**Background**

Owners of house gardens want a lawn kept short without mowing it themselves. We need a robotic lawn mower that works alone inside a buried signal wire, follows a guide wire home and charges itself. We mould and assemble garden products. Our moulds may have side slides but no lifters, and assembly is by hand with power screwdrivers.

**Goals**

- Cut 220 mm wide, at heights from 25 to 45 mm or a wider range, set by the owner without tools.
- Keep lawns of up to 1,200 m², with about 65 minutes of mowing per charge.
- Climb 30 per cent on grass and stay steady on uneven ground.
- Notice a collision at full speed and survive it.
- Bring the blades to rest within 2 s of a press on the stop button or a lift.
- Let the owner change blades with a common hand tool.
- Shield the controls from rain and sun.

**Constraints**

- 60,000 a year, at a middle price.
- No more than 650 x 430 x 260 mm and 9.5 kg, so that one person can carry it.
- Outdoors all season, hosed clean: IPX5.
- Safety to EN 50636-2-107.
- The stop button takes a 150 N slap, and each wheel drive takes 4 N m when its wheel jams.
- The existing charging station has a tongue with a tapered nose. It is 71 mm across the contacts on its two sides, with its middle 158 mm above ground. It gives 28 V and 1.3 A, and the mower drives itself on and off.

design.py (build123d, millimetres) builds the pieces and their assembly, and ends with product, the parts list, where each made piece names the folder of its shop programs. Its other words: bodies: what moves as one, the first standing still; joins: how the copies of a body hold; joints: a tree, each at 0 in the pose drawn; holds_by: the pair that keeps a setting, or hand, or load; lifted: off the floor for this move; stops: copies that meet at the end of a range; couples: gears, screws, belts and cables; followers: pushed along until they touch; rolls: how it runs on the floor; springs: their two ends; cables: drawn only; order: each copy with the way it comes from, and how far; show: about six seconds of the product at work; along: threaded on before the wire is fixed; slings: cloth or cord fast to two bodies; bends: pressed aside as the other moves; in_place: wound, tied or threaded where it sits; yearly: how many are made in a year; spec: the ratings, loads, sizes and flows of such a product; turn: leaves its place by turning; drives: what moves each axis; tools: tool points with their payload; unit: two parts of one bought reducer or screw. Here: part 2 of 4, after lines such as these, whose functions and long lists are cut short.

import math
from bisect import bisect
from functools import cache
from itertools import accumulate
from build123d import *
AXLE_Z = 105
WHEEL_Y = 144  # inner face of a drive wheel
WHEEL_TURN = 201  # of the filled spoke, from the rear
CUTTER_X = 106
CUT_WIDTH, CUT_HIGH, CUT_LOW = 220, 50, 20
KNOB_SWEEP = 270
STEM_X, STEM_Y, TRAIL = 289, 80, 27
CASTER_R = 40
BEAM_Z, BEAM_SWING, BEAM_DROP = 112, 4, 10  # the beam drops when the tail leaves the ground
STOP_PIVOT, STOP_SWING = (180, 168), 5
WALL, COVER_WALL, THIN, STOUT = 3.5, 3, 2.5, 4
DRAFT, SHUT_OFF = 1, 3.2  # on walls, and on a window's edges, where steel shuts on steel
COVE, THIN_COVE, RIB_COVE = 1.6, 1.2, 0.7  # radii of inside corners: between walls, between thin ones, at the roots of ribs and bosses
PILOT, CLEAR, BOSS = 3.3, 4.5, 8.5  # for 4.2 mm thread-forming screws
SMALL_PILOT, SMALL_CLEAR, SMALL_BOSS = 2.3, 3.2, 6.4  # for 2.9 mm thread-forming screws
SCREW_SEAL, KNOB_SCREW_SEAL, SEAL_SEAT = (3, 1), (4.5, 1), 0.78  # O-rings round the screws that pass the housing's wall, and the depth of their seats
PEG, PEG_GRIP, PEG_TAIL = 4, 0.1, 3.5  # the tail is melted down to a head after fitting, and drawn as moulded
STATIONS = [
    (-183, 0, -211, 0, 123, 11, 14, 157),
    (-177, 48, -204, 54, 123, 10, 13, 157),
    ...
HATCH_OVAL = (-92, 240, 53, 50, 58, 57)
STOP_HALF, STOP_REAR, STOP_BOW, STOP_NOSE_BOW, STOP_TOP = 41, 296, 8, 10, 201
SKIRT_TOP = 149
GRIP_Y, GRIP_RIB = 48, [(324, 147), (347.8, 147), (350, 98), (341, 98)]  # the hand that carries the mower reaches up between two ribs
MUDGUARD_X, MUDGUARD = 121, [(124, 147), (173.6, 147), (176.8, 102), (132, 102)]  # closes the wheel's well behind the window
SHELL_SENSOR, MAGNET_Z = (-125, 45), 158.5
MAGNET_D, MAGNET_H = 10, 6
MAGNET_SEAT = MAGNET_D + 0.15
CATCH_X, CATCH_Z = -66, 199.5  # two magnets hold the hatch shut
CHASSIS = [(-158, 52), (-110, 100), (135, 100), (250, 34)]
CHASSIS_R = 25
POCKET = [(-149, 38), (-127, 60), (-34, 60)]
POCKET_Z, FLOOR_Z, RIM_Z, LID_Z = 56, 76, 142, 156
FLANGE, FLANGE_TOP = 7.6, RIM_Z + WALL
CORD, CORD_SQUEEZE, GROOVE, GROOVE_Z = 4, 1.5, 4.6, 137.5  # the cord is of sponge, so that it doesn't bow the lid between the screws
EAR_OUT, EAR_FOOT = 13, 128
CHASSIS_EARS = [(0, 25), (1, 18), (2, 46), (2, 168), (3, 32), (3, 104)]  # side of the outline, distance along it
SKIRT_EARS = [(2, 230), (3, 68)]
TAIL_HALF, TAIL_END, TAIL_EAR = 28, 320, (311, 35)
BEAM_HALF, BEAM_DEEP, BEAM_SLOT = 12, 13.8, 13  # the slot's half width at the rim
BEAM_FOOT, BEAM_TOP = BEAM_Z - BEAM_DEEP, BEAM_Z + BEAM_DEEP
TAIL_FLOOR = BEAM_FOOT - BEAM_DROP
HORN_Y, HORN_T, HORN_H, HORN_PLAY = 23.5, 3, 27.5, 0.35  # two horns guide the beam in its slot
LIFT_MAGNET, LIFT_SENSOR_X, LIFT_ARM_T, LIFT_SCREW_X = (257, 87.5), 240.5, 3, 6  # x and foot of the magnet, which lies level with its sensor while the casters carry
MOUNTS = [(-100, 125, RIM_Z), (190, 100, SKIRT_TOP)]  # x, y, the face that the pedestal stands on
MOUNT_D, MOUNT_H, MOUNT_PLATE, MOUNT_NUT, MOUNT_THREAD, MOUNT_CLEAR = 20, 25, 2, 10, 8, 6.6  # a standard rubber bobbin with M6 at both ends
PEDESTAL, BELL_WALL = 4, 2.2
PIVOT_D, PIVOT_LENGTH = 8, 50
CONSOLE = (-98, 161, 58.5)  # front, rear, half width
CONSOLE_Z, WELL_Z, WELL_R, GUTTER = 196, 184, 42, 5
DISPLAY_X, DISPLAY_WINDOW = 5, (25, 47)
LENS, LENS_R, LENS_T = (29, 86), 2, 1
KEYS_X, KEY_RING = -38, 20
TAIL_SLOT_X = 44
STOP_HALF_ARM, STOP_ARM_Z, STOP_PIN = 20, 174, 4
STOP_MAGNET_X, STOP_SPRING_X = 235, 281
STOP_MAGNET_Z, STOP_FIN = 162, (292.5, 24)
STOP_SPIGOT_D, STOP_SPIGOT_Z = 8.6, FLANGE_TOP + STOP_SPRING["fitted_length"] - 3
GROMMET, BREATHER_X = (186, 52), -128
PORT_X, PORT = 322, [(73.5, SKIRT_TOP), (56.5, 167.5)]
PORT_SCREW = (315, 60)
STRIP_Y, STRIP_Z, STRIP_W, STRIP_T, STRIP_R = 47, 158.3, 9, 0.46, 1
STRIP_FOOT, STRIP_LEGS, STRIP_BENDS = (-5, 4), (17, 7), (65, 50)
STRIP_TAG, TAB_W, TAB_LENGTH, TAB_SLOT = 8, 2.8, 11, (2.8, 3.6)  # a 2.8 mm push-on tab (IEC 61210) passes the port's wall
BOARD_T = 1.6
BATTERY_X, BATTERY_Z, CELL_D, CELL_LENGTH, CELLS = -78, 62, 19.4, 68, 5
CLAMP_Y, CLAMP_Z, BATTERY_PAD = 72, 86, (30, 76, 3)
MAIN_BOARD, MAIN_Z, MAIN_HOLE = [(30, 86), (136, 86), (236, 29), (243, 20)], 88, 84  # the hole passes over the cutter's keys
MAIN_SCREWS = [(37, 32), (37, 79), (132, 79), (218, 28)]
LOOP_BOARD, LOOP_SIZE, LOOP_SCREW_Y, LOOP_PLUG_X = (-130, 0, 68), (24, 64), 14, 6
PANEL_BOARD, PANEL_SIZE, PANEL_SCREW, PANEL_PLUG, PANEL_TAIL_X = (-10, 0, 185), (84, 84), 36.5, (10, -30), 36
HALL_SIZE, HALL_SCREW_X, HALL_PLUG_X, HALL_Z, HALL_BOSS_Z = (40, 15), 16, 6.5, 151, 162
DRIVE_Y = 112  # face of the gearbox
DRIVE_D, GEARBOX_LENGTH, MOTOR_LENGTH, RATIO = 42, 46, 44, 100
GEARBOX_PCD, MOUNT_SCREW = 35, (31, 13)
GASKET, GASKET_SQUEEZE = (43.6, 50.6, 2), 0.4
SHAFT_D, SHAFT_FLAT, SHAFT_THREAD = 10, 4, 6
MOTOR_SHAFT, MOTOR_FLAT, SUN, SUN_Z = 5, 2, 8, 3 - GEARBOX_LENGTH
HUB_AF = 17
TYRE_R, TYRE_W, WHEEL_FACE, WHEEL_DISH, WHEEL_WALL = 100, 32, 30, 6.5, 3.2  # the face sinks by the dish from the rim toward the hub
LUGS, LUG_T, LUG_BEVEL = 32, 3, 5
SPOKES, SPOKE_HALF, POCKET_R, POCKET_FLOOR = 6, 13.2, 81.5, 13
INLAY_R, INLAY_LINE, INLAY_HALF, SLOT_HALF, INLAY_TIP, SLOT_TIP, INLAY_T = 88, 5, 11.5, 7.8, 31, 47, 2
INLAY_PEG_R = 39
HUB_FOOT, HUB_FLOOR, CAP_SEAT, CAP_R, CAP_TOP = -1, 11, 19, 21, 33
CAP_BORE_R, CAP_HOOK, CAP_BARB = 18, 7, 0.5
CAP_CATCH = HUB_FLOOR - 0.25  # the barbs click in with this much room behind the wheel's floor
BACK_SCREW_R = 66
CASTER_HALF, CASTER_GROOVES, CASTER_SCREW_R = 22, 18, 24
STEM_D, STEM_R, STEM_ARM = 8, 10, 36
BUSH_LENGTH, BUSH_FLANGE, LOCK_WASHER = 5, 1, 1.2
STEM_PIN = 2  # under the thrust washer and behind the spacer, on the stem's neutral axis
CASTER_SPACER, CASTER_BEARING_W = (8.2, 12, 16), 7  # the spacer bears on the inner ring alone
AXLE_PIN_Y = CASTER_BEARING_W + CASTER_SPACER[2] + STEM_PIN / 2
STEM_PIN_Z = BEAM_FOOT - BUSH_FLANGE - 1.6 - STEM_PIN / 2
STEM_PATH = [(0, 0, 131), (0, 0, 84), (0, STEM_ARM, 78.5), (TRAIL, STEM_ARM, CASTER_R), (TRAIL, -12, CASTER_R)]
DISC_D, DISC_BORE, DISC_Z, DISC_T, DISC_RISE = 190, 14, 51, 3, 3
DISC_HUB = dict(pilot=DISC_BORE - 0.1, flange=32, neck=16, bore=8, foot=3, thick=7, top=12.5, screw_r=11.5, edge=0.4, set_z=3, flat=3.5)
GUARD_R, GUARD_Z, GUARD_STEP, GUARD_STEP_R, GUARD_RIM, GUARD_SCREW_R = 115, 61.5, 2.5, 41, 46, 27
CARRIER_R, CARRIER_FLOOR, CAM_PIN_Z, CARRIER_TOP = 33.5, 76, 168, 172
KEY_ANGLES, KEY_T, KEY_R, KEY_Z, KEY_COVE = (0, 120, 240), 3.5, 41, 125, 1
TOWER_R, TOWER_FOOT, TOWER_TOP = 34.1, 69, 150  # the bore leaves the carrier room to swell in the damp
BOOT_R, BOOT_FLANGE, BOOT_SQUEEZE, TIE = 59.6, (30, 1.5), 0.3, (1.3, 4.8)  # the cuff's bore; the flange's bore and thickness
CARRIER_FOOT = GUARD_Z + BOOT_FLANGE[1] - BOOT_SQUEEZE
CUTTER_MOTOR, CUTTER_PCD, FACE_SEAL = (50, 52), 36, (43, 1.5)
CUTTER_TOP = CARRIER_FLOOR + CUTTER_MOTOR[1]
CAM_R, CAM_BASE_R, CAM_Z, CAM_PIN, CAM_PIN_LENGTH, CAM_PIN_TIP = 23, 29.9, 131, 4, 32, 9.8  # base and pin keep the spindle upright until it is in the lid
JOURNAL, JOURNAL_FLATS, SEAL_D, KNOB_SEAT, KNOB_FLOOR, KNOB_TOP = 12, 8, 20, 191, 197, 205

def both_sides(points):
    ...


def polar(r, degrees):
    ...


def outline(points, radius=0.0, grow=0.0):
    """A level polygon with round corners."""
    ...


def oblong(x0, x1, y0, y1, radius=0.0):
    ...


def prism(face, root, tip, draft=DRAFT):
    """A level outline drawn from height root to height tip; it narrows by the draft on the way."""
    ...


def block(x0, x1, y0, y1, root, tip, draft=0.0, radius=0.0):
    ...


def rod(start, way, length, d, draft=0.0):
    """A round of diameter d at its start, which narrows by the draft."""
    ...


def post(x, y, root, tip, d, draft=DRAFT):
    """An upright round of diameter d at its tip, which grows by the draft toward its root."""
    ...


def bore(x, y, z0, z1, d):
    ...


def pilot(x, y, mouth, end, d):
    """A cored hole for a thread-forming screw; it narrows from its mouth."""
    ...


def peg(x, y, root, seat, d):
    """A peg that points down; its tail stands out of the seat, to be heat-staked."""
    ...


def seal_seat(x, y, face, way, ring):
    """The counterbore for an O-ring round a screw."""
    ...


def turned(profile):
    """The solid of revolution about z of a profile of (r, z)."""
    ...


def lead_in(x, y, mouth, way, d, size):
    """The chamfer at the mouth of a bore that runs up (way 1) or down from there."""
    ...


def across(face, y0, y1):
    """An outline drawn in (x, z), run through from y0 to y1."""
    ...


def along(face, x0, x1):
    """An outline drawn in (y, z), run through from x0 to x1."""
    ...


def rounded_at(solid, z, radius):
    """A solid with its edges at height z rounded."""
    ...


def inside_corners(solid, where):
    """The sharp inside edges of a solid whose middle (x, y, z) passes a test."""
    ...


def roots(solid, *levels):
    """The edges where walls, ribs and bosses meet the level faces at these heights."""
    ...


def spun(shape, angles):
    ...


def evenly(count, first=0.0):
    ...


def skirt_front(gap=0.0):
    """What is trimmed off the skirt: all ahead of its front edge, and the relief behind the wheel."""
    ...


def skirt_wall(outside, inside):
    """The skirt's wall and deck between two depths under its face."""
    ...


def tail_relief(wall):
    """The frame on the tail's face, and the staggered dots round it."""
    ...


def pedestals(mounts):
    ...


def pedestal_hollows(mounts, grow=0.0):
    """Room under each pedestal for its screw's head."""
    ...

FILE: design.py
def make_rear_skirt():
    deck = SKIRT_TOP - WALL
    with BuildPart() as skirt:
        add(skirt_wall(0, WALL))
        add(tail_relief(skirt.part), clean=False)
        add(skirt_front(), mode=Mode.SUBTRACT)
        for side in (1, -1):
            wall = along(outline([(side * y, z) for y, z in MUDGUARD]), MUDGUARD_X - 5, MUDGUARD_X + 5)
            add(wall & block(MUDGUARD_X - 1.6, MUDGUARD_X + 1.6, -200, 200, SKIRT_TOP, 90, 0.6))
            add(across(outline(GRIP_RIB), -60, 60) & block(300, 370, side * GRIP_Y - 1.6, side * GRIP_Y + 1.6, SKIRT_TOP, 90, 0.6))
        # The deck lies on the chassis' flange and carries the rear mounts and the charging port
        add([prism(chassis_plan(1.5), 140, 155, 0), block(200, STOP_REAR + 4, -STOP_HALF - 4, STOP_HALF + 4, 140, 155, radius=8)], mode=Mode.SUBTRACT)
        add(pedestals(MOUNTS[1:]) + [post(x, y, deck + 1, deck - 8, BOSS) for x, y in both_sides([PORT_SCREW])])
        holes = [bore(x, y, 130, 170, PILOT) for x, y in both_sides([PORT_SCREW])] + [bore(x, y, z, z + PEDESTAL, MOUNT_CLEAR) for x, y, z in both_sides(MOUNTS[1:])] + pedestal_hollows(MOUNTS[1:])
        holes += [bore(x, y, 140, 155, CLEAR) for x, y, _ in skirt_ears()] + [bore(x, y, 140, 155, 9.4) for x, y, _ in ears(CHASSIS_EARS[4:])]
        add(holes, mode=Mode.SUBTRACT)
    return skirt.part


def port_tube(depth, x0, draft):
    """The charging port's funnel, or its inside at that depth, from x0 rearward; it narrows by the draft."""
    (low, z0), (high, z1) = PORT
    sections = []
    for x in (x0, 375):
        face = outline([(-low, z0), (low, z0), (high, z1), (-high, z1)], 0, -depth - (x - x0) * math.tan(math.radians(draft)))
        sections.append((Plane.YZ.offset(x) * face.fillet_2d(max(4 - depth, COVE), face.vertices())).outer_wire())
    return Solid.make_loft(sections, True)


def make_charging_port():
    tail, back = STATIONS[-1][2] + 1.5, PORT_X + THIN
    with BuildPart() as port:
        add(port_tube(0, PORT_X, 0.6) & post(tail - 205, 0, 130, 190, 404, 2))
        add(port_tube(3, back, -0.6), mode=Mode.SUBTRACT)
        fillet(inside_corners(port.part, lambda x, y, z: abs(x - back) < 0.01), THIN_COVE)
        for x, y in both_sides([PORT_SCREW]):  # slotted feet
            wedge = outline([(x - 3, SKIRT_TOP), (PORT_X + 1, SKIRT_TOP), (PORT_X + 1, SKIRT_TOP + THIN + 0.08), (x - 3, SKIRT_TOP + THIN - 0.06)])
            add(across(wedge, -90, 90) & prism(outline([(x - 3, y - 4.3), (PORT_X + 1, y - 4.5), (PORT_X + 1, y + 4.5), (x - 3, y + 4.3)]), 140, 160, 0))
            add([bore(x, y, 140, 160, CLEAR), block(x - 6, x, y - CLEAR / 2, y + CLEAR / 2, 140, 160)], mode=Mode.SUBTRACT)
        for side in (1, -1):
            add(rod((PORT_X, side * STRIP_Y, STRIP_Z), (-1, 0, 0), 8, SMALL_BOSS + 0.4, DRAFT))
            add([rod((back, side * STRIP_Y, STRIP_Z), (-1, 0, 0), 12, SMALL_PILOT + 0.1, 0.55), along(Pos(side * (STRIP_Y + STRIP_TAG - 0.4), STRIP_Z) * centred(TAB_SLOT), PORT_X, back)], mode=Mode.SUBTRACT)
    return port.part


def make_charging_strip():
    """Its foot lies on z = 0 round the screw; the leaf leans toward the station's tongue and flares again, and the tab points the other way."""
    radius = STRIP_R + STRIP_T / 2
    with BuildPart() as strip:
        with BuildSketch(Plane.XZ):
            with BuildLine() as middle:
                tab = Line((-STRIP_TAG, -TAB_LENGTH), (-STRIP_TAG, -STRIP_R))
                line = Line(JernArc(tab @ 1, tab % 1, radius, -90) @ 1, (STRIP_FOOT[1], STRIP_T / 2))
                for leg, bend in zip(STRIP_LEGS, STRIP_BENDS):
                    arc = JernArc(line @ 1, line % 1, radius, bend)
                    line = Line(arc @ 1, arc @ 1 + (arc % 1) * leg)
            sides = [middle.wire().offset_2d(STRIP_T / 2, side=side, closed=False) for side in (Side.LEFT, Side.RIGHT)]
            ends = [Edge.make_line(p, min((sides[1] @ 0, sides[1] @ 1), key=lambda q: (q - p).length)) for p in (sides[0] @ 0, sides[0] @ 1)]
            add(Face(Wire([*sides[0].edges(), *sides[1].edges(), *ends])))
        extrude(amount=STRIP_W / 2, both=True)
        add([bore(0, 0, -1, 2, SMALL_CLEAR), *(block(-STRIP_TAG - 1, STRIP_FOOT[0], *sorted((s * TAB_W / 2, s * STRIP_W)), 2, -TAB_LENGTH) for s in (1, -1))], mode=Mode.SUBTRACT)
    return strip.part


# ================================================================ Chassis
def chassis_plan(grow=0.0):
    return outline([*((x, -y) for x, y in CHASSIS), *CHASSIS[::-1]], CHASSIS_R, grow)


def pocket_plan(grow=0.0):
    return outline([*((x, -y) for x, y in POCKET), *POCKET[::-1]], 12, grow)


def console_plan(grow=0.0):
    front, rear, half = CONSOLE
    return oblong(front - grow, rear + grow, -half - grow, half + grow, half + grow - 2)


def ears(places):
    """(x, y, direction) of screw ears outside the flange, on both sides."""
    corners, found = [Vector(CHASSIS[0][0], 0), *map(Vector, CHASSIS)], []
    for side, run in places:
        way = (corners[side + 1] - corners[side]).normalized()
        p, angle = corners[side] + way * run + Vector(-way.Y, way.X) * EAR_OUT, math.degrees(math.atan2(way.X, -way.Y))
        found += [(round(p.X, 1), round(s * p.Y, 1), s * angle) for s in (1, -1)]
    return found


def skirt_ears():
    return ears(SKIRT_EARS) + [(TAIL_EAR[0], s * TAIL_EAR[1], s * 90) for s in (1, -1)]


def ear_plates(root, tip):
    tab = oblong(-7.6, 6, -6, 6)
    tab = tab.fillet_2d(5.5, tab.vertices().group_by(Axis.X)[-1])
    return [prism(Pos(x, y) * Rot(0, 0, angle) * tab, root, tip) for x, y, angle in ears(CHASSIS_EARS) + skirt_ears()]


def tub_room(depth):
    """The tub's outside, or the room that lies depth inside it."""
    main = rounded_at(prism(chassis_plan(-depth), RIM_Z, FLOOR_Z + depth, 1.5), FLOOR_Z + depth, 6 - depth)
    room = main.fuse(rounded_at(prism(pocket_plan(-depth), FLOOR_Z + 5, POCKET_Z + depth, 2), POCKET_Z + depth, 6 - depth))
    return room.fillet(THIN_COVE + 0.75 * depth, roots(room, FLOOR_Z + depth))


def tail_block(x0, x1, depth, root, tip, radius=0.0):
    return block(x0, x1, depth - TAIL_HALF - 0.8, TAIL_HALF + 0.8 - depth, root, tip, DRAFT, radius)


def beam_slot(grow=0.0):
    return block(STEM_X - BEAM_SLOT - grow, STEM_X + BEAM_SLOT + grow, -40, 40, RIM_Z, TAIL_FLOOR - grow, 0.6)


def slot_edges():
    """The room between the two planes in which the edges of the beam's slot lean."""
    foot = TAIL_FLOOR - WALL
    top = TAIL_HALF + (RIM_Z - foot) * math.tan(math.radians(SHUT_OFF))
    return along(outline([(-TAIL_HALF, foot), (TAIL_HALF, foot), (top, RIM_Z), (-top, RIM_Z)]), STEM_X - 20, STEM_X + 20)


def lift_opening():
    """The lift arm's way through the tail's floor and cross walls."""
    return block(LIFT_MAGNET[0] - 7.5, STEM_X + LIFT_SCREW_X + 5, -10, 10, TAIL_FLOOR - WALL - 1, BEAM_FOOT + 1.3, SHUT_OFF)


def boot_collar():
    """The ring under the tub that the boot's cuff is tied to."""
    return post(CUTTER_X, 0, FLOOR_Z + 1, TOWER_FOOT, 2 * BOOT_R + 0.4, 0.55).cut(post(CUTTER_X, 0, TOWER_FOOT, FLOOR_Z + 1, 2 * BOOT_R - 5, 0.55))


def tower_bore():
    return post(CUTTER_X, 0, RIM_Z + 20, TOWER_FOOT - 1, 2 * TOWER_R - 1.75, 0.5)


def key_slot():
    """A way for one of the carrier's keys; its mouth is bevelled to clear the key's rounded roots."""
    half, x = KEY_T / 2 + 0.75, TOWER_R + 0.6
    side = [(x - 3, half + 3), (x, half), (50, half)]
    return prism(outline([*((u, -v) for u, v in side), *side[::-1]]), TOWER_TOP, KEY_Z - (CUT_HIGH - CUT_LOW), 0.5)


def floor_bosses():
    """(x, y, floor, top, boss, pilot) of the bosses that stand in the tub."""
    low, high = POCKET_Z + STOUT, FLOOR_Z + STOUT
    return both_sides([*((x, y, high, MAIN_Z, SMALL_BOSS, SMALL_PILOT) for x, y in MAIN_SCREWS), (LOOP_BOARD[0], LOOP_SCREW_Y, low, LOOP_BOARD[2], SMALL_BOSS, SMALL_PILOT),
                       (BATTERY_X, CLAMP_Y, high, CLAMP_Z + 4, BOSS, PILOT)])


def mount_screws():
    return [(a * MOUNT_SCREW[0], b * MOUNT_SCREW[1]) for a in (1, -1) for b in (1, -1)]

def make_lower_chassis():
    flange_end, cheek = CHASSIS[-1][0] + FLANGE, BEAM_SLOT + 3
    wall_y = CHASSIS[1][1] - STOUT + 1
    with BuildPart() as tub:
        add([tub_room(0), prism(chassis_plan(FLANGE), RIM_Z, GROOVE_Z - WALL)])
        fillet(roots(tub.part, GROOVE_Z - WALL), COVE)
        # The tail: a slot for the caster beam between two boxes, cored from below where the flange roofs it
        rooms = [rounded_at(tail_block(x0, x1, WALL, RIM_Z, TAIL_FLOOR, 2.5), TAIL_FLOOR, THIN_COVE) for x0, x1 in ((flange_end + 1, STEM_X - cheek), (STEM_X + cheek, TAIL_END - WALL))]
        under_flange = tail_block(230, flange_end - 1.8, WALL + 0.8, TAIL_FLOOR - WALL, GROOVE_Z - WALL)
        edges = block(STEM_X - BEAM_SLOT - WALL, STEM_X + BEAM_SLOT + WALL, -40, 40, RIM_Z, TAIL_FLOOR - WALL, DRAFT) & slot_edges()
        add(tail_block(CHASSIS[-1][0] - 7, TAIL_END, 0, RIM_Z, TAIL_FLOOR - WALL).fuse(edges).cut(beam_slot(), *rooms, under_flange, lift_opening()))
        add([*ear_plates(RIM_Z, RIM_Z - WALL), *(post(x, y, RIM_Z - 1, EAR_FOOT, BOSS) for x, y, _ in ears(CHASSIS_EARS) + skirt_ears())])
        # Outriggers for the shell's front mounts
        for x, y, z in both_sides(MOUNTS[:1]):
            side, half = math.copysign(1, y), MOUNT_D / 2 + 5
            add(block(x - half, x + half, *sorted((y - side * 33, y + side * half)), z, z - WALL, DRAFT, half - 2))
            gusset = along(outline([(y - side * 33, z - 1), (y + side * 8, z - 1), (y + side * 8, z - 5), (y - side * 33, z - 38)]), x - half, x + half)
            add([gusset & block(x + u - 1.6, x + u + 1.6, -200, 200, z, z - 40, DRAFT) for u in (-10, 10)])
        add(pedestals(MOUNTS[:1]))
        # Collars and bosses for the gearmotors
        for side in (1, -1):
            add(rod((0, side * wall_y, AXLE_Z), (0, side, 0), DRIVE_Y - GASKET[2] + GASKET_SQUEEZE - wall_y, GASKET[1] + 1, DRAFT))
            add([rod((x, side * wall_y, AXLE_Z + z), (0, side, 0), DRIVE_Y - wall_y, BOSS + 0.6, DRAFT) for x, z in mount_screws()])
        add(tub_room(STOUT), mode=Mode.SUBTRACT)
        add(rounded_at(prism(chassis_plan(GROOVE), RIM_Z, GROOVE_Z).cut(prism(chassis_plan(0), GROOVE_Z, RIM_Z)), GROOVE_Z, RIB_COVE), mode=Mode.SUBTRACT)
        # The cutter's guide tower, with its key slots, cable slot and lead-in, and the boot's collar
        add([post(CUTTER_X, 0, FLOOR_Z + 1, TOWER_TOP, 2 * TOWER_R + 5.6, 0.5), post(CUTTER_X, 0, FLOOR_Z + 1, TOWER_FOOT, 2 * TOWER_R + 4, 0.5), boot_collar()])
        fillet(roots(tub.part, FLOOR_Z + STOUT), COVE)
        fillet([edge for edge in roots(tub.part, FLOOR_Z) if edge.length < 2 * math.pi * BOOT_R], THIN_COVE)  # not where the cuff seats
        slots = spun(key_slot(), KEY_ANGLES)
        slots += [block(20, 50, -4.8, 4.8, TOWER_TOP, CAM_PIN_Z - 36, 0.5), block(-50, -20, -5.5, 5.5, TOWER_TOP, MAIN_Z + 2, DRAFT)]
        slots += spun(block(20, 50, -KEY_T - 0.75, KEY_T + 0.75, TOWER_TOP, TOWER_TOP - 4, 30), KEY_ANGLES[1:])
        add([tower_bore(), lead_in(CUTTER_X, 0, TOWER_TOP, -1, 2 * TOWER_R - 0.3, 1.2), *(Pos(CUTTER_X, 0) * s for s in slots)], mode=Mode.SUBTRACT)
        # Bosses, battery cradle and floor ribs
        add([post(x, y, floor - 1, top, d) for x, y, floor, top, d, _ in floor_bosses()])
        add([block(BATTERY_X + x - 1.2, BATTERY_X + x + 1.2, -52, 52, POCKET_Z + 3, BATTERY_Z, DRAFT) for x in (-20, 20)])
        add([block(BATTERY_X - 25, BATTERY_X + 25, y - 1.4, y + 1.4, POCKET_Z + 3, BATTERY_Z + 12, DRAFT) for _, y in both_sides([(0, CELLS * CELL_D / 2 + 1.5)])])
        add([block(-26, 130, y - 1.2, y + 1.2, FLOOR_Z + 3, FLOOR_Z + 6.5, DRAFT) for y in (-64, -46, 46, 64)] + [block(152, 232, y - 1.2, y + 1.2, FLOOR_Z + 3, FLOOR_Z + 6.5, DRAFT) for y in (-16, 16)])
        fillet(roots(tub.part, FLOOR_Z + STOUT, POCKET_Z + STOUT), RIB_COVE)
        holes = [pilot(x, y, top, floor - 1.5, d) for x, y, floor, top, _, d in floor_bosses()]
        holes += [pilot(x, y, RIM_Z, EAR_FOOT, PILOT) for x, y, _ in ears(CHASSIS_EARS) + skirt_ears()]
        for side in (1, -1):
            holes += [rod((0, side * DRIVE_Y, AXLE_Z), (0, -side, 0), 20, DRIVE_D + 1.1, DRAFT), *(rod((x, side * DRIVE_Y, AXLE_Z + z), (0, -side, 0), 13.5, PILOT + 0.1, 0.55) for x, z in mount_screws())]
        holes += [bore(x, y, z, z + PEDESTAL, MOUNT_CLEAR) for x, y, z in both_sides(MOUNTS[:1])] + pedestal_hollows(MOUNTS[:1])
        holes += [bore(STEM_X + cheek + 6, 0, TAIL_FLOOR + 1, TAIL_FLOOR - WALL - 1, 4)]  # drain
        add(holes, mode=Mode.SUBTRACT)
        # The beam's pin slides in two slots
        add(block(STEM_X - 22, STEM_X + 22, -PIVOT_D / 2 - 0.58, PIVOT_D / 2 + 0.58, RIM_Z, BEAM_Z - BEAM_DROP - PIVOT_D / 2 - 0.5, 0.55), mode=Mode.SUBTRACT)
    return tub.part


def lid_room(depth):
    """The lid's raised part with the console, or the room that lies depth inside it."""
    low = rounded_at(prism(chassis_plan(-depth), RIM_Z, LID_Z - depth, 3), LID_Z - depth, 5.5 - depth)
    thin = depth * WALL / STOUT
    room = low.fuse(rounded_at(prism(console_plan(-thin), LID_Z - 5, CONSOLE_Z - thin, 2), CONSOLE_Z - thin, 4.5 - thin))
    return room.fillet(COVE + thin, roots(room, LID_Z - depth))


def well(grow):
    return rounded_at(post(CUTTER_X, 0, CONSOLE_Z + (-1 if grow > 3 else 5), WELL_Z - grow, 2 * (WELL_R - 1 + grow), 5), WELL_Z - grow, COVE + grow)


def hall_boards():
    """Places of the three Hall boards under the lid: two shell sensors and the stop sensor; their parts face down."""
    return [Location((x, y, HALL_Z), (180, 0, -90)) for x, y in [*both_sides([SHELL_SENSOR])[::-1], (STOP_MAGNET_X, 0)]]


def hall_screws():
    return [(place * Pos(x, 0, BOARD_T)).position for place in hall_boards() for x in (-HALL_SCREW_X, HALL_SCREW_X)]


def panel_screws():
    return [(PANEL_BOARD[0] + a * PANEL_SCREW, b * PANEL_SCREW) for a in (1, -1) for b in (1, -1)]


def pressed_z(x, z):
    """How high a point of the stop lever lies at the end of its swing."""
    swing = math.radians(STOP_SWING)
    return STOP_PIVOT[1] + (z - STOP_PIVOT[1]) * math.cos(swing) - (x - STOP_PIVOT[0]) * math.sin(swing)


def make_upper_chassis():
    roof, deck = LID_Z - STOUT, CONSOLE_Z - WALL
    stop_x, stop_z = STOP_PIVOT
    with BuildPart() as lid:
        add([lid_room(0), prism(chassis_plan(FLANGE), RIM_Z, FLANGE_TOP), *ear_plates(RIM_Z, FLANGE_TOP), block(CHASSIS[-1][0], TAIL_END, -TAIL_HALF - 0.8, TAIL_HALF + 0.8, RIM_Z, FLANGE_TOP, DRAFT)])
        fillet(roots(lid.part, FLANGE_TOP), THIN_COVE)
        add(lid_room(STOUT), mode=Mode.SUBTRACT)
        # The tongue that squeezes the seal, two tongues that stand on the beam's pin, and two ribs that end its swing at the horns
        add(prism(chassis_plan(GROOVE / 2 + 1.1), RIM_Z, GROOVE_Z + CORD - CORD_SQUEEZE, 0).cut(prism(chassis_plan(GROOVE / 2 - 1.1), RIM_Z, GROOVE_Z, 0)))
        add([block(x - 1.7, x + 1.7, -4.2, 4.2, RIM_Z, BEAM_Z + PIVOT_D / 2 + 0.02, 0.6) for x in (STEM_X - BEAM_SLOT - 1.8, STEM_X + BEAM_SLOT + 1.8)])
        swing = math.radians(BEAM_SWING)
        reach = (HORN_Y - HORN_T / 2 + HORN_H * math.tan(math.radians(0.6))) * math.cos(swing) - HORN_H * math.sin(swing)
        add([block(STEM_X - 9, STEM_X + 9, *sorted((s * (reach - 3), s * reach)), RIM_Z, BEAM_TOP + 2.2, 0.6) for s in (1, -1)])
        # The knob's well with its drain gutter, ticks, bearing boss and the carrier's top stops
        add(well(STOUT))
        fillet(roots(lid.part, deck), COVE)
        add(block(CUTTER_X + WELL_R - 4, CONSOLE[1] - 3.3, -GUTTER / 2 - WALL, GUTTER / 2 + WALL, CONSOLE_Z - 2, WELL_Z - STOUT, DRAFT))
        add([well(0), block(CUTTER_X + WELL_R - 4, CONSOLE[1] + 3, -GUTTER / 2, GUTTER / 2, CONSOLE_Z + 1, WELL_Z, DRAFT)], mode=Mode.SUBTRACT)
        add([post(CUTTER_X, 0, WELL_Z - 1, KNOB_SEAT, SEAL_D + 0.4, 0.6), *(Pos(CUTTER_X, 0) * rib for rib in spun(block(29, 35, -1.4, 1.4, WELL_Z - 3, CARRIER_TOP + 0.1, DRAFT), evenly(3, 60)))])
        ticks = [Pos(CUTTER_X, 0) * Rot(0, 0, 45 * k) * block(31 + 3 * (k % 2), 39, -0.7, 0.7, WELL_Z - 0.5, WELL_Z + 1) for k in range(KNOB_SWEEP // 45 + 1)]
        add([post(CUTTER_X, 0, 170, KNOB_SEAT, JOURNAL + 0.35, 0.55), lead_in(CUTTER_X, 0, WELL_Z - STOUT, 1, JOURNAL + 0.55, 1.2), *ticks], mode=Mode.SUBTRACT)
        # The stop lever's posts
        add([block(stop_x - 6, stop_x + 6, *sorted((s * (STOP_HALF_ARM + 0.3), s * (STOP_HALF_ARM + 4.6))), LID_Z - 1, stop_z + 5, DRAFT) for s in (1, -1)])
        # A slap on the stop button ends on the spring's spigot and on two fins, straight over the beam's pin
        spigot_top = pressed_z(STOP_SPRING_X + STOP_SPIGOT_D / 2, STOP_SPIGOT_Z)
        add([post(STOP_SPRING_X, 0, FLANGE_TOP - 1, spigot_top, STOP_SPIGOT_D, 0.55), *(block(x - 6, x + 5, y - 1.8, y + 1.8, FLANGE_TOP - 1, pressed_z(x + 2, STOP_ARM_Z), DRAFT) for x, y in both_sides([STOP_FIN]))])
        add(post(STOP_SPRING_X, 0, spigot_top, FLANGE_TOP, STOP_SPIGOT_D - 4, 0.55), mode=Mode.SUBTRACT)
        # Bosses for the catch magnet and the boards; those of the Hall boards stand outside, and are blind
        add(post(CATCH_X, 0, deck + 1, deck - MAGNET_H, MAGNET_D + 4))
        add([post(p.X, p.Y, roof + 1, tip, SMALL_BOSS) for p in hall_screws() for tip in (HALL_Z, HALL_BOSS_Z)] + [post(x, y, deck + 1, PANEL_BOARD[2], SMALL_BOSS) for x, y in panel_screws()])
        holes = [pilot(p.X, p.Y, HALL_Z, HALL_BOSS_Z - 2.3, SMALL_PILOT) for p in hall_screws()] + [pilot(x, y, PANEL_BOARD[2], deck + 1.5, SMALL_PILOT) for x, y in panel_screws()]
        holes += [bore(x, y, RIM_Z, FLANGE_TOP, CLEAR) for x, y, _ in ears(CHASSIS_EARS) + skirt_ears()]
        holes += [bore(x, y, 148, 160, 6) for x, y in both_sides([GROMMET])] + [bore(BREATHER_X, 0, 148, 160, 4), bore(CATCH_X, 0, deck - MAGNET_H, deck, MAGNET_SEAT)]
        holes += [block(DISPLAY_X - DISPLAY_WINDOW[0] / 2, DISPLAY_X + DISPLAY_WINDOW[0] / 2, -DISPLAY_WINDOW[1] / 2, DISPLAY_WINDOW[1] / 2, CONSOLE_Z, deck, DRAFT, 1.5), block(TAIL_SLOT_X - 2, TAIL_SLOT_X + 2, -8, 8, CONSOLE_Z, deck, DRAFT, 1.5)]
        holes += [rod((stop_x, -30, stop_z), (0, 1, 0), 60, STOP_PIN - 0.08)]
        add(holes, mode=Mode.SUBTRACT)
    return lid.part


def make_chassis_seal():
    """The groove's floor cradles the cord and takes a fifth of the squeeze; the lid's narrow tongue takes the rest."""
    path = Pos(0, 0, GROOVE_Z + CORD / 2 - CORD_SQUEEZE / 5) * chassis_plan(GROOVE / 2).outer_wire()
    with BuildPart() as seal:
        with BuildSketch(Plane(path @ 0, z_dir=path % 0)):
            Circle(CORD / 2)
        sweep(path=path)
    return seal.part


def make_battery():
    """Five cells side by side in a shrink sleeve, with the protection board on their ends."""
    with BuildPart() as pack:
        with BuildSketch(Plane.YZ):
            with Locations((0, CELL_D / 2)):
                SlotOverall(CELL_D * CELLS, CELL_D)
        extrude(amount=CELL_LENGTH / 2, both=True)
    return pack.part


def make_battery_pad():
    with BuildPart() as pad:
        Box(*BATTERY_PAD, align=(Align.CENTER, Align.CENTER, Align.MIN))
    return pad.part


def make_battery_clamp():
    """A cross: screwed at its sides, ribs that squeeze the pad by a third, a lip at each end of the cells."""
    top, end, cells = CLAMP_Z + 4, CELL_LENGTH / 2, BATTERY_Z + CELL_D
    with BuildPart() as clamp:
        with BuildSketch(Plane.XY.offset(top)) as cross:
            Rectangle(30, 2 * CLAMP_Y + 16)
            Rectangle(2 * end + 6, 26)
            fillet(cross.vertices(), 2.5)
            with Locations((0, CLAMP_Y), (0, -CLAMP_Y)):
                Circle(CLEAR / 2, mode=Mode.SUBTRACT)
        extrude(amount=3)
        add([block(x - 1.2, x + 1.2, -50, 50, top, cells + BATTERY_PAD[2] * 2 / 3, DRAFT) for x in (-11, 11)] + [block(s * (end + 1.5) - 1.3, s * (end + 1.5) + 1.3, -9, 9, top, cells - 7, DRAFT) for s in (1, -1)])
    return clamp.part


def board(face, holes):
    with BuildPart() as laminate:
        with BuildSketch():
            add(face)
            with Locations(*holes):
                Circle(SMALL_CLEAR / 2, mode=Mode.SUBTRACT)
        extrude(amount=BOARD_T)
    return laminate.part


def centred(size):
    return oblong(-size[0] / 2, size[0] / 2, -size[1] / 2, size[1] / 2)


def make_main_board():
    face = outline([*((x, -y) for x, y in MAIN_BOARD), *MAIN_BOARD[::-1]]).cut(Face(Wire.make_circle(MAIN_HOLE / 2, Plane((CUTTER_X, 0, 0)))))
    return board(face, both_sides(MAIN_SCREWS))


def make_panel_board():
    return board(centred(PANEL_SIZE), [(x - PANEL_BOARD[0], y) for x, y in panel_screws()])


def make_loop_board():
    return board(centred(LOOP_SIZE), both_sides([(0, LOOP_SCREW_Y)]))


def make_hall_board():
    return board(centred(HALL_SIZE), [(-HALL_SCREW_X, 0), (HALL_SCREW_X, 0)])


def make_display():
    with BuildPart() as display:
        Box(DISPLAY_WINDOW[0] + 8, DISPLAY_WINDOW[1] + 10, CONSOLE_Z - WALL - PANEL_BOARD[2] - 0.5, align=(Align.CENTER, Align.CENTER, Align.MIN))
    return display.part


def make_display_lens():
    with BuildPart() as lens:
        with BuildSketch():
            RectangleRounded(*LENS, LENS_R)
        extrude(amount=LENS_T)
    return lens.part


def make_keypad():
    """A membrane keypad: power, menu, start, mode, four arrows and OK."""
    with BuildPart() as keypad:
        with BuildSketch() as foil:
            add(oblong(HATCH_OVAL[0] + 7, CUTTER_X - 36, -48, 48))
            fillet(foil.vertices().group_by(Axis.X)[0], 46)
            with Locations((CUTTER_X, 0)):
                Circle(WELL_R + 4, mode=Mode.SUBTRACT)
            with Locations((DISPLAY_X, 0)):
                RectangleRounded(LENS[0] + 0.6, LENS[1] + 0.6, 2.3, mode=Mode.SUBTRACT)
        extrude(amount=0.8)
        with BuildSketch(Plane((KEYS_X, 0, 0.8))):
            with GridLocations(23, 58, 2, 2):
                RectangleRounded(15, 26, 2)
            Circle(KEY_RING + 3, mode=Mode.SUBTRACT)
            Circle(KEY_RING)
            Circle(9, mode=Mode.SUBTRACT)
            for angle in (45, -45):
                Rectangle(2 * KEY_RING + 1, 1, rotation=angle, mode=Mode.SUBTRACT)
            Circle(7.5)
        extrude(amount=0.6)
    return keypad.part


# ================================================================ Drive: z runs outward along the axle
def flatted(d, z0, z1, play=0.0):
    """A round with two flats."""
    return bore(0, 0, z0, z1, d + 2 * play) & block(-SHAFT_FLAT - play, SHAFT_FLAT + play, -d, d, z0 - 1, z1 + 1)


def gearbox_screws():
    return [polar(GEARBOX_PCD / 2, a) for a in evenly(4, 45)]


WHEEL_OFF, MOTOR_BACK = WHEEL_Y - DRIVE_Y, -GEARBOX_LENGTH - MOTOR_LENGTH
SHAFT_SHOULDER = WHEEL_OFF + HUB_FLOOR + WALL
SHAFT_END = SHAFT_SHOULDER + 11


def make_drive_stator():
    front = -GEARBOX_LENGTH
    with BuildPart() as can:
        add(turned([(0, MOTOR_BACK), (DRIVE_D / 2 - 0.3, MOTOR_BACK), (DRIVE_D / 2, MOTOR_BACK + 0.3), (DRIVE_D / 2, front), (8.97, front), (8.97, front + 2), (2.55, front + 2), (2.55, front - 3), (12, front - 3),
                    (12, MOTOR_BACK + 6), (2.55, MOTOR_BACK + 6), (2.55, MOTOR_BACK + 2), (0, MOTOR_BACK + 2)]))
    return can.part


def make_drive_rotor():
    with BuildPart() as rotor:
        add([bore(0, 0, MOTOR_BACK + 2.2, SUN_Z + SUN, MOTOR_SHAFT), bore(0, 0, MOTOR_BACK + 6.2, -GEARBOX_LENGTH - 3.2, 23)])
        add(block(MOTOR_FLAT, 5, -5, 5, SUN_Z, SUN_Z + SUN), mode=Mode.SUBTRACT)
    return rotor.part


def make_sun_gear():
    with BuildPart() as gear:
        add(bore(0, 0, 0, SUN, SUN))
        add(bore(0, 0, 0, SUN, MOTOR_SHAFT) & block(-5, MOTOR_FLAT, -5, 5, 0, SUN), mode=Mode.SUBTRACT)
    return gear.part


def make_gearbox():
    with BuildPart() as ring:
        add([bore(0, 0, -GEARBOX_LENGTH, 0, DRIVE_D), bore(0, 0, 0, 2, 18)])
        add([bore(0, 0, 3 - GEARBOX_LENGTH, -9, 31), bore(0, 0, -9, 2, SHAFT_D + 0.1), bore(0, 0, -GEARBOX_LENGTH, 3 - GEARBOX_LENGTH, 18), *(bore(x, y, -7, 0, 3) for x, y in gearbox_screws())], mode=Mode.SUBTRACT)
    return ring.part


def make_output_shaft():
    """The planet carriers and the wheel's shaft, which slides into its bearing: two flats for the hub, a shoulder that the washer is drawn against, M6 for the nut.
    Ramps lead the seal's lip over the shoulder and off the flats."""
    r, thread, flats = SHAFT_D / 2 - 0.005, SHAFT_THREAD / 2, WHEEL_OFF + HUB_FOOT - 3
    with BuildPart() as shaft:
        add(turned([(0, 3.2 - GEARBOX_LENGTH), (15, 3.2 - GEARBOX_LENGTH), (15, -9.2), (r, -9.2), (r, SHAFT_SHOULDER - 1), (r - 0.4, SHAFT_SHOULDER), (thread, SHAFT_SHOULDER), (thread, SHAFT_END - 0.6), (thread - 0.6, SHAFT_END), (0, SHAFT_END)]))
        for side in (1, -1):
            add(across(outline([(side * x, z) for x, z in ((SHAFT_FLAT, SHAFT_SHOULDER), (SHAFT_FLAT, flats), (SHAFT_FLAT + 1.5, flats - 3), (SHAFT_FLAT + 1.5, SHAFT_SHOULDER))]), -SHAFT_D, SHAFT_D), mode=Mode.SUBTRACT)
        add(bore(0, 0, -GEARBOX_LENGTH, 12.5 - GEARBOX_LENGTH, 8.6), mode=Mode.SUBTRACT)
    return shaft.part


def make_motor_mount():
    """Carries the gearmotor, a 6900 bearing and a 10 x 22 x 6 shaft seal."""
    with BuildPart() as mount:
        with BuildSketch() as plate:
            RectangleRounded(2 * MOUNT_SCREW[0] + 13, 2 * MOUNT_SCREW[1] + 13, 6)
            Circle(GASKET[1] / 2 + 1)
        add(prism(plate.face(), 0, STOUT))
        add(post(0, 0, STOUT, STOUT + 14, 27.4))
        add([turned([(0, 0), (9.3, 0), (9.05, 0.3), (9.1, STOUT + 1), (10.96, STOUT + 1), (10.96, STOUT + 3.8), (11.05, STOUT + 13.4), (11.5, STOUT + 14), (0, STOUT + 14)]),
             *(bore(x, y, 0, STOUT, 3.4) for x, y in gearbox_screws()), *(bore(x, y, 0, STOUT, CLEAR) for x, y in mount_screws())], mode=Mode.SUBTRACT)
        add([seal_seat(x, y, 0, 1, SCREW_SEAL) for x, y in gearbox_screws()], mode=Mode.SUBTRACT)
    return mount.part


def make_motor_gasket():
    with BuildPart() as gasket:
        with BuildSketch():
            Circle(GASKET[1] / 2)
            Circle(GASKET[0] / 2, mode=Mode.SUBTRACT)
        extrude(amount=GASKET[2])
    return gasket.part


def hexagon(flats):
    return outline([polar(flats / math.sqrt(3), a) for a in evenly(6, 30)], 1)


def make_wheel_hub():
    """A hexagon on the shaft's flats; its skirt keeps grass from the seal."""
    with BuildPart() as hub:
        add([turned([(0, HUB_FOOT - 3), (15, HUB_FOOT - 3), (15.3, HUB_FOOT - 17), (17.8, HUB_FOOT - 17), (17.5, HUB_FOOT), (0, HUB_FOOT)]), prism(hexagon(HUB_AF), HUB_FOOT, HUB_FLOOR, 0.6)])
        waist, keyed = HUB_FOOT + 4.5, flatted(SHAFT_D, 0, 1, 0.05).faces().sort_by(Axis.Z)[0]
        add([prism(keyed, waist, end, -0.55) for end in (HUB_FOOT - 4, HUB_FLOOR + 1)], mode=Mode.SUBTRACT)
    return hub.part


def wheel_pocket(grow):
    """The hollow between two spokes, grown by a wall."""
    half = math.radians(180 / SPOKES)
    sections = []
    for z, inset in ((WHEEL_FACE + 1, -0.3), (POCKET_FLOOR - grow, 4 + 0.28 * grow)):
        inset -= grow * 1.04
        apex, rim = (SPOKE_HALF + inset) / math.sin(half), POCKET_R - inset
        corner = polar(rim, math.degrees(half - math.asin((SPOKE_HALF + inset) / rim)))
        low = (corner[0], -corner[1])
        face = Face(Wire([Edge.make_line((apex, 0), low), Edge.make_three_point_arc(low, (rim, 0), corner), Edge.make_line(corner, (apex, 0))]))
        face = face.fillet_2d(2 + grow, face.vertices().group_by(Axis.X)[-1])
        sections.append(Pos(0, 0, z) * face.fillet_2d(4 + grow, face.vertices().group_by(Axis.X)[0]).outer_wire())
    return rounded_at(Solid.make_loft(sections, True), POCKET_FLOOR - grow, COVE + grow)


def spoke_tongue(tip, half):
    face = oblong(tip, TYRE_R, -half, half)
    return face.fillet_2d(half - 0.1, face.vertices().group_by(Axis.X)[0])


def inlay_pegs():
    return [(*polar(INLAY_PEG_R, a), PEG) for a in evenly(SPOKES)] + [(*polar(INLAY_R - 1.8, a), 2.4) for a in evenly(SPOKES, 180 / SPOKES)]


def face_z(r):
    return WHEEL_FACE - WHEEL_DISH * (INLAY_R - r) / (INLAY_R - INLAY_TIP)


def dished(low, high):
    """The layer between two heights over the wheel's dished face."""
    inner, outer = INLAY_TIP - 6, TYRE_R + 4
    return turned([(inner, face_z(inner) + low), (outer, face_z(outer) + low), (outer, face_z(outer) + high), (inner, face_z(inner) + high)]).rotate(Axis.Z, 17)


def make_drive_wheel():
    mid, under = TYRE_W / 2, lambda r: face_z(r) - WHEEL_WALL
    brim, tip = INLAY_R + 0.4, INLAY_TIP - 0.5
    with BuildPart() as wheel:
        with BuildSketch(Plane.XZ) as section:
            Polygon((SHAFT_D / 2 + 0.15, HUB_FLOOR), (21.5, HUB_FLOOR), (21.7, CAP_SEAT - WHEEL_WALL), (26.5, CAP_SEAT - WHEEL_WALL), (tip + 1.2, under(tip + 1.2)), (92, under(92)), (TYRE_R - 4.2, under(92) - 3), (TYRE_R - 3.8, 0),
                    (TYRE_R - 0.6, 0), (TYRE_R, mid), (TYRE_R - 0.5, TYRE_W - 4), (TYRE_R - 4, TYRE_W - 0.8), (brim + 0.4, TYRE_W - 0.8), (brim, face_z(brim)), (tip, face_z(tip)), (25.3, CAP_SEAT), (CAP_BORE_R, CAP_SEAT),
                    (CAP_BORE_R, HUB_FLOOR + WALL), (SHAFT_D / 2 + 0.15, HUB_FLOOR + WALL), align=None)
            fillet([v for v in section.vertices() if CAP_BORE_R <= v.X < 25 and HUB_FLOOR < v.Y < CAP_SEAT or brim < v.X < TYRE_R - 4 and mid < v.Y < WHEEL_FACE], COVE)
        revolve(axis=Axis.Z)
        add([p & turned([(0, 0), (90, 0), (90, face_z(90) - 1), (tip + 0.6, face_z(tip) - 1), (25.8, CAP_SEAT - 1.5), (0, CAP_SEAT - 1.5)]) for p in spun(wheel_pocket(WHEEL_WALL), evenly(SPOKES, 180 / SPOKES))])
        fillet(inside_corners(wheel.part, lambda x, y, z: tip < math.hypot(x, y) < INLAY_R), THIN_COVE)
        add(spun(wheel_pocket(0), evenly(SPOKES, 180 / SPOKES)), mode=Mode.SUBTRACT)
        # Lands that fill the inlay's five open spokes
        land = prism(spoke_tongue(SLOT_TIP + 0.3, SLOT_HALF - 0.3), 0, TYRE_W, 0) & dished(-1, 1) & bore(0, 0, 0, TYRE_W, 2 * INLAY_R + 2)
        add(spun(land, evenly(SPOKES)[1:]))
        # Two staggered rows of lugs; the outer ones are bevelled where the shell's ledge comes down
        lugs = [block(TYRE_R - 2, AXLE_Z, -LUG_T / 2 - 0.2, LUG_T / 2 + 0.2, mid, end, DRAFT) for end in (1, TYRE_W - 3)]
        lugs[1] = lugs[1].cut(across(outline([(AXLE_Z + 1, TYRE_W - 4 - LUG_BEVEL), (AXLE_Z + 1, TYRE_W), (AXLE_Z - LUG_BEVEL - 3, TYRE_W)]), -5, 5))
        add([lugs[k % 2].rotate(Axis.Z, a) for k, a in enumerate(evenly(LUGS, 270 - WHEEL_TURN))])
        # Hub socket, ribs and the back disc's bosses
        add([prism(hexagon(HUB_AF + 7), HUB_FLOOR, HUB_FOOT + 0.2), *(post(*polar(BACK_SCREW_R, a), under(BACK_SCREW_R) + 1.5, THIN, SMALL_BOSS + 0.6) for a in evenly(3))])
        add(spun(block(POCKET_R - 3, TYRE_R - 3, -1.2, 1.2, under(POCKET_R) + 2, 6, DRAFT), evenly(SPOKES)) + spun(block(11, 20, -1.2, 1.2, HUB_FLOOR + 1, THIN + 1, DRAFT), evenly(SPOKES)))
        add([prism(hexagon(HUB_AF + 0.15), HUB_FOOT, HUB_FLOOR, 0.6), *(pilot(*polar(BACK_SCREW_R, a), THIN, under(BACK_SCREW_R) - 1, SMALL_PILOT) for a in evenly(3)),
             *(bore(x, y, under(math.hypot(x, y)) - 0.6, TYRE_W, d - PEG_GRIP) for x, y, d in inlay_pegs())], mode=Mode.SUBTRACT)
        windows = bore(0, 0, 0, CAP_SEAT, 2 * CAP_BORE_R).cut(bore(0, 0, 0, CAP_SEAT, 2 * CAP_BORE_R - 5.6)) & block(-CAP_HOOK / 2 - 0.5, CAP_HOOK / 2 + 0.5, -20, 20, HUB_FLOOR - 0.5, CAP_SEAT)
        add(windows, mode=Mode.SUBTRACT)
    return wheel.part


def make_wheel_inlay():
    """One line that runs round the rim and dips into each spoke."""
    with BuildPart() as inlay:
        with BuildSketch() as line:
            Circle(INLAY_R)
            Circle(INLAY_R - INLAY_LINE, mode=Mode.SUBTRACT)
            add(spun(spoke_tongue(INLAY_TIP, INLAY_HALF), evenly(SPOKES)))
            Circle(INLAY_R, mode=Mode.INTERSECT)
            add(spun(spoke_tongue(SLOT_TIP, SLOT_HALF), evenly(SPOKES)[1:]), mode=Mode.SUBTRACT)
            for radius, size in ((INLAY_R, 4), (INLAY_R - INLAY_LINE, 1.5)):
                fillet([v for v in line.vertices() if abs(math.hypot(v.X, v.Y) - radius) < 0.01 and abs(v.Y) > 1 and (radius < INLAY_R or v.X < INLAY_R - 5)], size)
        extrude(amount=TYRE_W + 2)
        add(dished(0, INLAY_T), mode=Mode.INTERSECT)
        for x, y, d in inlay_pegs():
            face = face_z(math.hypot(x, y))
            add(peg(x, y, face + 1, face - WHEEL_WALL, d))
    return inlay.part


def make_hub_cap():
    spigot, catch = CAP_BORE_R - 0.1, CAP_CATCH
    with BuildPart() as cap:
        with BuildSketch(Plane.XZ) as section:
            Polygon((0, CAP_TOP), (7, CAP_TOP - 0.4), (12.5, CAP_TOP - 1.6), (CAP_R, CAP_SEAT + 1), (CAP_R, CAP_SEAT), (spigot, CAP_SEAT), (spigot, CAP_SEAT - 1), (spigot - 0.4, CAP_SEAT - 1.5), (16, CAP_SEAT - 1.5),
                    (15.8, CAP_SEAT + 3.4), (11, CAP_TOP - 3.8), (0, CAP_TOP - THIN), align=None)
            fillet([v for v in section.vertices() if abs(v.X - 12.5) < 0.01], 3)
        revolve(axis=Axis.Z)
        # Two hooks catch behind the wheel's floor
        hook = turned([(16.2, CAP_SEAT), (spigot - 0.05, CAP_SEAT), (spigot - 0.15, catch), (CAP_BORE_R + CAP_BARB, catch), (CAP_BORE_R + CAP_BARB - 0.05, catch - 0.6), (spigot - 0.4, catch - 2.6), (16.4, catch - 2.6)])
        add(hook & block(-CAP_HOOK / 2, CAP_HOOK / 2, -20, 20, CAP_SEAT, 0, DRAFT))
    return cap.part


def make_wheel_back():
    with BuildPart() as disc:
        add(turned([(19.5, 0), (TYRE_R - 4.2, 0), (TYRE_R - 4.3, 5.5), (TYRE_R - 6.3, 5.5), (TYRE_R - 6.4, THIN), (19.5, THIN)]))
        add([bore(*polar(BACK_SCREW_R, a), 0, THIN, SMALL_CLEAR) for a in evenly(3)], mode=Mode.SUBTRACT)
    return disc.part


# ================================================================ Casters: z runs along the axle from the wheel's middle
def caster_bowl(depth, start=0.0):
    """A half wheel's outside, or the room that lies depth inside it."""
    r, half = CASTER_R - depth, CASTER_HALF - depth
    face = outline([(0, start), (r, start), (r - 0.4, 6), (r - 3.2, half), (0, half)])
    face = face.fillet_2d(9 - depth, [v for v in face.vertices() if v.X > 1 and v.Y == half])
    return Solid.revolve(Plane.XZ * face, 360, Axis.Z)


def caster_half():
    with BuildPart() as half:
        add(caster_bowl(0))
        add(caster_bowl(WALL), mode=Mode.SUBTRACT)
        tread = bore(0, 0, -1, 25, 100).cut(Pos(0, 0, 1.6) * caster_bowl(0.8, -4))
        add(spun(tread & block(20, 45, -0.9, 0.9, 25, -1, 0.6), evenly(CASTER_GROOVES, 10)), mode=Mode.SUBTRACT)
        # Seat of a 608 bearing, and ribs
        roof = CASTER_HALF - WALL
        add([post(0, 0, roof + 1, 0, 27.4), *spun(block(12.5, CASTER_R, -1.2, 1.2, roof + 1, 1, DRAFT) & caster_bowl(WALL - 1), evenly(3, 60))])
        add(turned([(0, 0), (11.4, 0), (10.96, 0.4), (10.96, 7), (9.8, 7), (9.6, roof), (0, roof)]), mode=Mode.SUBTRACT)
    return half.part


def caster_screws():
    return [polar(CASTER_SCREW_R, a) for a in evenly(3)]


def caster_wells(grow):
    return [post(x, y, CASTER_HALF + (-1 if grow > 1.5 else 2), 3 - grow * 1.5, 6.4 + 2 * grow) for x, y in caster_screws()]

def make_caster_outer():
    with BuildPart() as half:
        add(caster_half())
        add(post(0, 0, CASTER_HALF, CASTER_HALF + 0.8, 33, 30))
        add(turned([(4.5, CASTER_HALF + 0.3), (5.7, CASTER_HALF + 0.3), (6, CASTER_HALF + 1), (4.2, CASTER_HALF + 1)]), mode=Mode.SUBTRACT)
        add([post(x, y, CASTER_HALF - 2, 0, SMALL_BOSS + 0.6) for x, y in caster_screws()])
        add([pilot(x, y, 0, CASTER_HALF - WALL, SMALL_PILOT) for x, y in caster_screws()], mode=Mode.SUBTRACT)
    return half.part


def make_caster_inner():
    with BuildPart() as half:
        add([caster_half(), *caster_wells(2)])
        add([*caster_wells(0), bore(0, 0, 10, 30, CASTER_SPACER[1] + 1), *(bore(x, y, 0, 4, SMALL_CLEAR) for x, y in caster_screws())], mode=Mode.SUBTRACT)
    return half.part


def make_caster_stem():
    with BuildPart() as stem:
        with BuildLine():
            FilletPolyline(*STEM_PATH, radius=STEM_R)
        with BuildSketch(Plane(STEM_PATH[0])):
            Circle(STEM_D / 2)
        sweep()
        chamfer([e for face in stem.faces().filter_by(GeomType.PLANE) for e in face.edges()], 0.5)
        add([rod((0, -STEM_D, STEM_PIN_Z), (0, 1, 0), 2 * STEM_D, STEM_PIN), rod((TRAIL - STEM_D, AXLE_PIN_Y, CASTER_R), (1, 0, 0), 2 * STEM_D, STEM_PIN)], mode=Mode.SUBTRACT)
    return stem.part


def horn_room():
    """The beam's slot less the horns' play, about the pivot."""
    half = BEAM_SLOT - HORN_PLAY
    return block(-half, half, -50, 50, RIM_Z - BEAM_Z, -BEAM_DEEP, 0.6)


def make_caster_beam():
    """An H section about its pivot, with a socket for two flanged bushes at each end. Two horns keep it upright as it drops."""
    with BuildSketch() as plan:
        RectangleRounded(2 * BEAM_HALF, 2 * (STEM_Y - 5.6), 3)
        with Locations((0, STEM_Y), (0, -STEM_Y)):
            Circle(STEM_D)
        fillet([v for v in plan.vertices() if abs(v.X) < STEM_D - 1], THIN_COVE)
    with BuildPart() as beam:
        for tip, horn in ((BEAM_DEEP, HORN_H), (-BEAM_DEEP, -BEAM_DEEP)):
            add(prism(plan.face(), 0, tip))
            web = math.copysign(1.5, tip)
            cells = [(-7.5, 7.5), *((s * a, s * b) for s in (1, -1) for a, b in ((10, HORN_Y - HORN_T / 2), (HORN_Y + HORN_T / 2, 47), (49.5, STEM_Y - 8)))]
            add([rounded_at(block(3.4 - BEAM_HALF, BEAM_HALF - 3.4, *sorted(cell), tip, web, DRAFT, 1.5), web, 1) for cell in cells], mode=Mode.SUBTRACT)
            add([block(-20, 20, y - HORN_T / 2, y + HORN_T / 2, 0, horn, 0.6) & horn_room() for y in (HORN_Y, -HORN_Y)])
            seat = tip - math.copysign(BUSH_LENGTH, tip)
            add([hole for y in (STEM_Y, -STEM_Y) for hole in (post(0, y, tip, seat, STEM_D + 1.96, 0.55), post(0, y, seat, 0, STEM_D + 1.6, 0.55))], mode=Mode.SUBTRACT)
        add([rod((2 - BEAM_HALF, 0, 0), (1, 0, 0), 2 * BEAM_HALF - 4, 13.6), *(post(x, 0, -3, -BEAM_DEEP, SMALL_BOSS) for x in (LIFT_SCREW_X, -LIFT_SCREW_X))])
        add([rod((-20, 0, 0), (1, 0, 0), 40, PIVOT_D - 0.08), *(pilot(x, 0, -BEAM_DEEP, 7.5 - BEAM_DEEP, SMALL_PILOT) for x in (LIFT_SCREW_X, -LIFT_SCREW_X))], mode=Mode.SUBTRACT)
    return beam.part


def make_lift_arm():
    """Screwed under the beam, it holds a magnet to the tub's rear wall, beside the main board's lift sensor."""
    (x, foot), under = LIFT_MAGNET, BEAM_FOOT - LIFT_ARM_T
    with BuildPart() as arm:
        add([block(x, STEM_X + LIFT_SCREW_X + 4, -5, 5, BEAM_FOOT, under, DRAFT, 2), post(x, 0, BEAM_FOOT, foot, MAGNET_D + 3.6)])
        add(block(x + 6, STEM_X - LIFT_SCREW_X - 5, -1, 1, under, under - 4, DRAFT))
        add([bore(x, 0, foot, foot + MAGNET_H, MAGNET_SEAT), post(x, 0, foot, under, MAGNET_D - 2), *(bore(STEM_X + u, 0, under, BEAM_FOOT, SMALL_CLEAR) for u in (LIFT_SCREW_X, -LIFT_SCREW_X))], mode=Mode.SUBTRACT)
    return arm.part


# ================================================================ Cutter, about its own axis at the highest cut
HUB_Z = DISC_Z + DISC_T + DISC_RISE
CAM_RISE = (CUT_HIGH - CUT_LOW) / KNOB_SWEEP


def cutter_motor_screws():
    return [polar(CUTTER_PCD / 2, a) for a in evenly(3, 60)]


def guard_screws():
    return [polar(GUARD_SCREW_R, a) for a in evenly(6, 30)]


def disc_screws():
    return [polar(DISC_HUB["screw_r"], a) for a in evenly(3, 60)]


def make_cutter_stator():
    d, top = CUTTER_MOTOR[0], CUTTER_TOP
    with BuildPart() as can:
        add(turned([(4.05, CARRIER_FLOOR - 2), (9, CARRIER_FLOOR - 2), (9, CARRIER_FLOOR), (d / 2, CARRIER_FLOOR), (d / 2, top - 1.5), (d / 2 - 1.5, top), (4.3, top), (4.3, top + 2.5), (0, top + 2.5), (0, top - 2), (4.05, top - 2),
                    (4.05, top - 8), (14, top - 8), (14, CARRIER_FLOOR + 8), (4.05, CARRIER_FLOOR + 8)]))
        add([bore(x, y, CARRIER_FLOOR, CARRIER_FLOOR + 7.5, 4) for x, y in cutter_motor_screws()], mode=Mode.SUBTRACT)
    return can.part


def make_cutter_rotor():
    top = CUTTER_TOP
    with BuildPart() as rotor:
        add([bore(0, 0, HUB_Z - DISC_HUB["foot"], top - 2.2, DISC_HUB["bore"] - 0.02), bore(0, 0, CARRIER_FLOOR + 8.2, top - 8.2, 27)])
        add(block(DISC_HUB["flat"], 5, -5, 5, HUB_Z + DISC_HUB["set_z"] - 2.2, HUB_Z + DISC_HUB["set_z"] + 2.2), mode=Mode.SUBTRACT)
    return rotor.part


def cable_slot():
    """The motor lead's way through the carrier's wall."""
    return block(-45, -20, -7, 7, CARRIER_TOP, CARRIER_FLOOR + 42, SHUT_OFF)


def make_motor_carrier():
    """A cup that slides in the tower on three keys; a pin through its rim rides on the cam."""
    with BuildSketch() as keyed:
        Circle(CARRIER_R)
        with PolarLocations(KEY_R / 2, len(KEY_ANGLES)):
            Rectangle(KEY_R, KEY_T + 0.8)
        fillet([v for v in keyed.vertices() if math.hypot(v.X, v.Y) < KEY_R - 1], KEY_COVE)
    with BuildPart() as carrier:
        add([prism(keyed.face(), CAM_PIN_Z, KEY_Z, 0.55), rod((0, 0, CAM_PIN_Z), (0, 0, -1), CAM_PIN_Z - CARRIER_FOOT, 2 * CARRIER_R, 0.55)])
        add([rod((0, 0, CAM_PIN_Z), (0, 0, 1), CARRIER_TOP - CAM_PIN_Z, 2 * CARRIER_R, DRAFT), rod((CARRIER_R - 2, 0, CAM_PIN_Z), (1, 0, 0), KEY_R - CARRIER_R + 2, 7.8)])
        add([post(0, 0, CARRIER_TOP, CARRIER_FLOOR, 2 * CARRIER_R - 7.6, 0.55), post(0, 0, CARRIER_FOOT, CARRIER_FLOOR - STOUT, 2 * CARRIER_R - 9, DRAFT)], mode=Mode.SUBTRACT)
        fillet(roots(carrier.part, CARRIER_FLOOR, CARRIER_FLOOR - STOUT), COVE)
        # An O-ring under the motor's face keeps out what passes the shaft's and the screws' holes
        inner, cord = FACE_SEAL
        add(turned([(inner / 2 + r, CARRIER_FLOOR + z) for r, z in ((-0.05, 0), (-0.02, -0.77 * cord), (1.4 * cord - 0.03, -0.77 * cord), (1.4 * cord, 0))]), mode=Mode.SUBTRACT)
        add([post(x, y, CARRIER_FLOOR - 2, CARRIER_FOOT, SMALL_BOSS + 0.6) for x, y in guard_screws()])
        add([cable_slot(), rod((25, 0, CAM_PIN_Z), (1, 0, 0), 20, CAM_PIN - 0.04), bore(0, 0, 70, 80, 18.2),
             *(bore(x, y, 70, 80, CLEAR) for x, y in cutter_motor_screws()), *(pilot(x, y, CARRIER_FOOT, CARRIER_FLOOR - 3.5, SMALL_PILOT) for x, y in guard_screws())], mode=Mode.SUBTRACT)
    return carrier.part
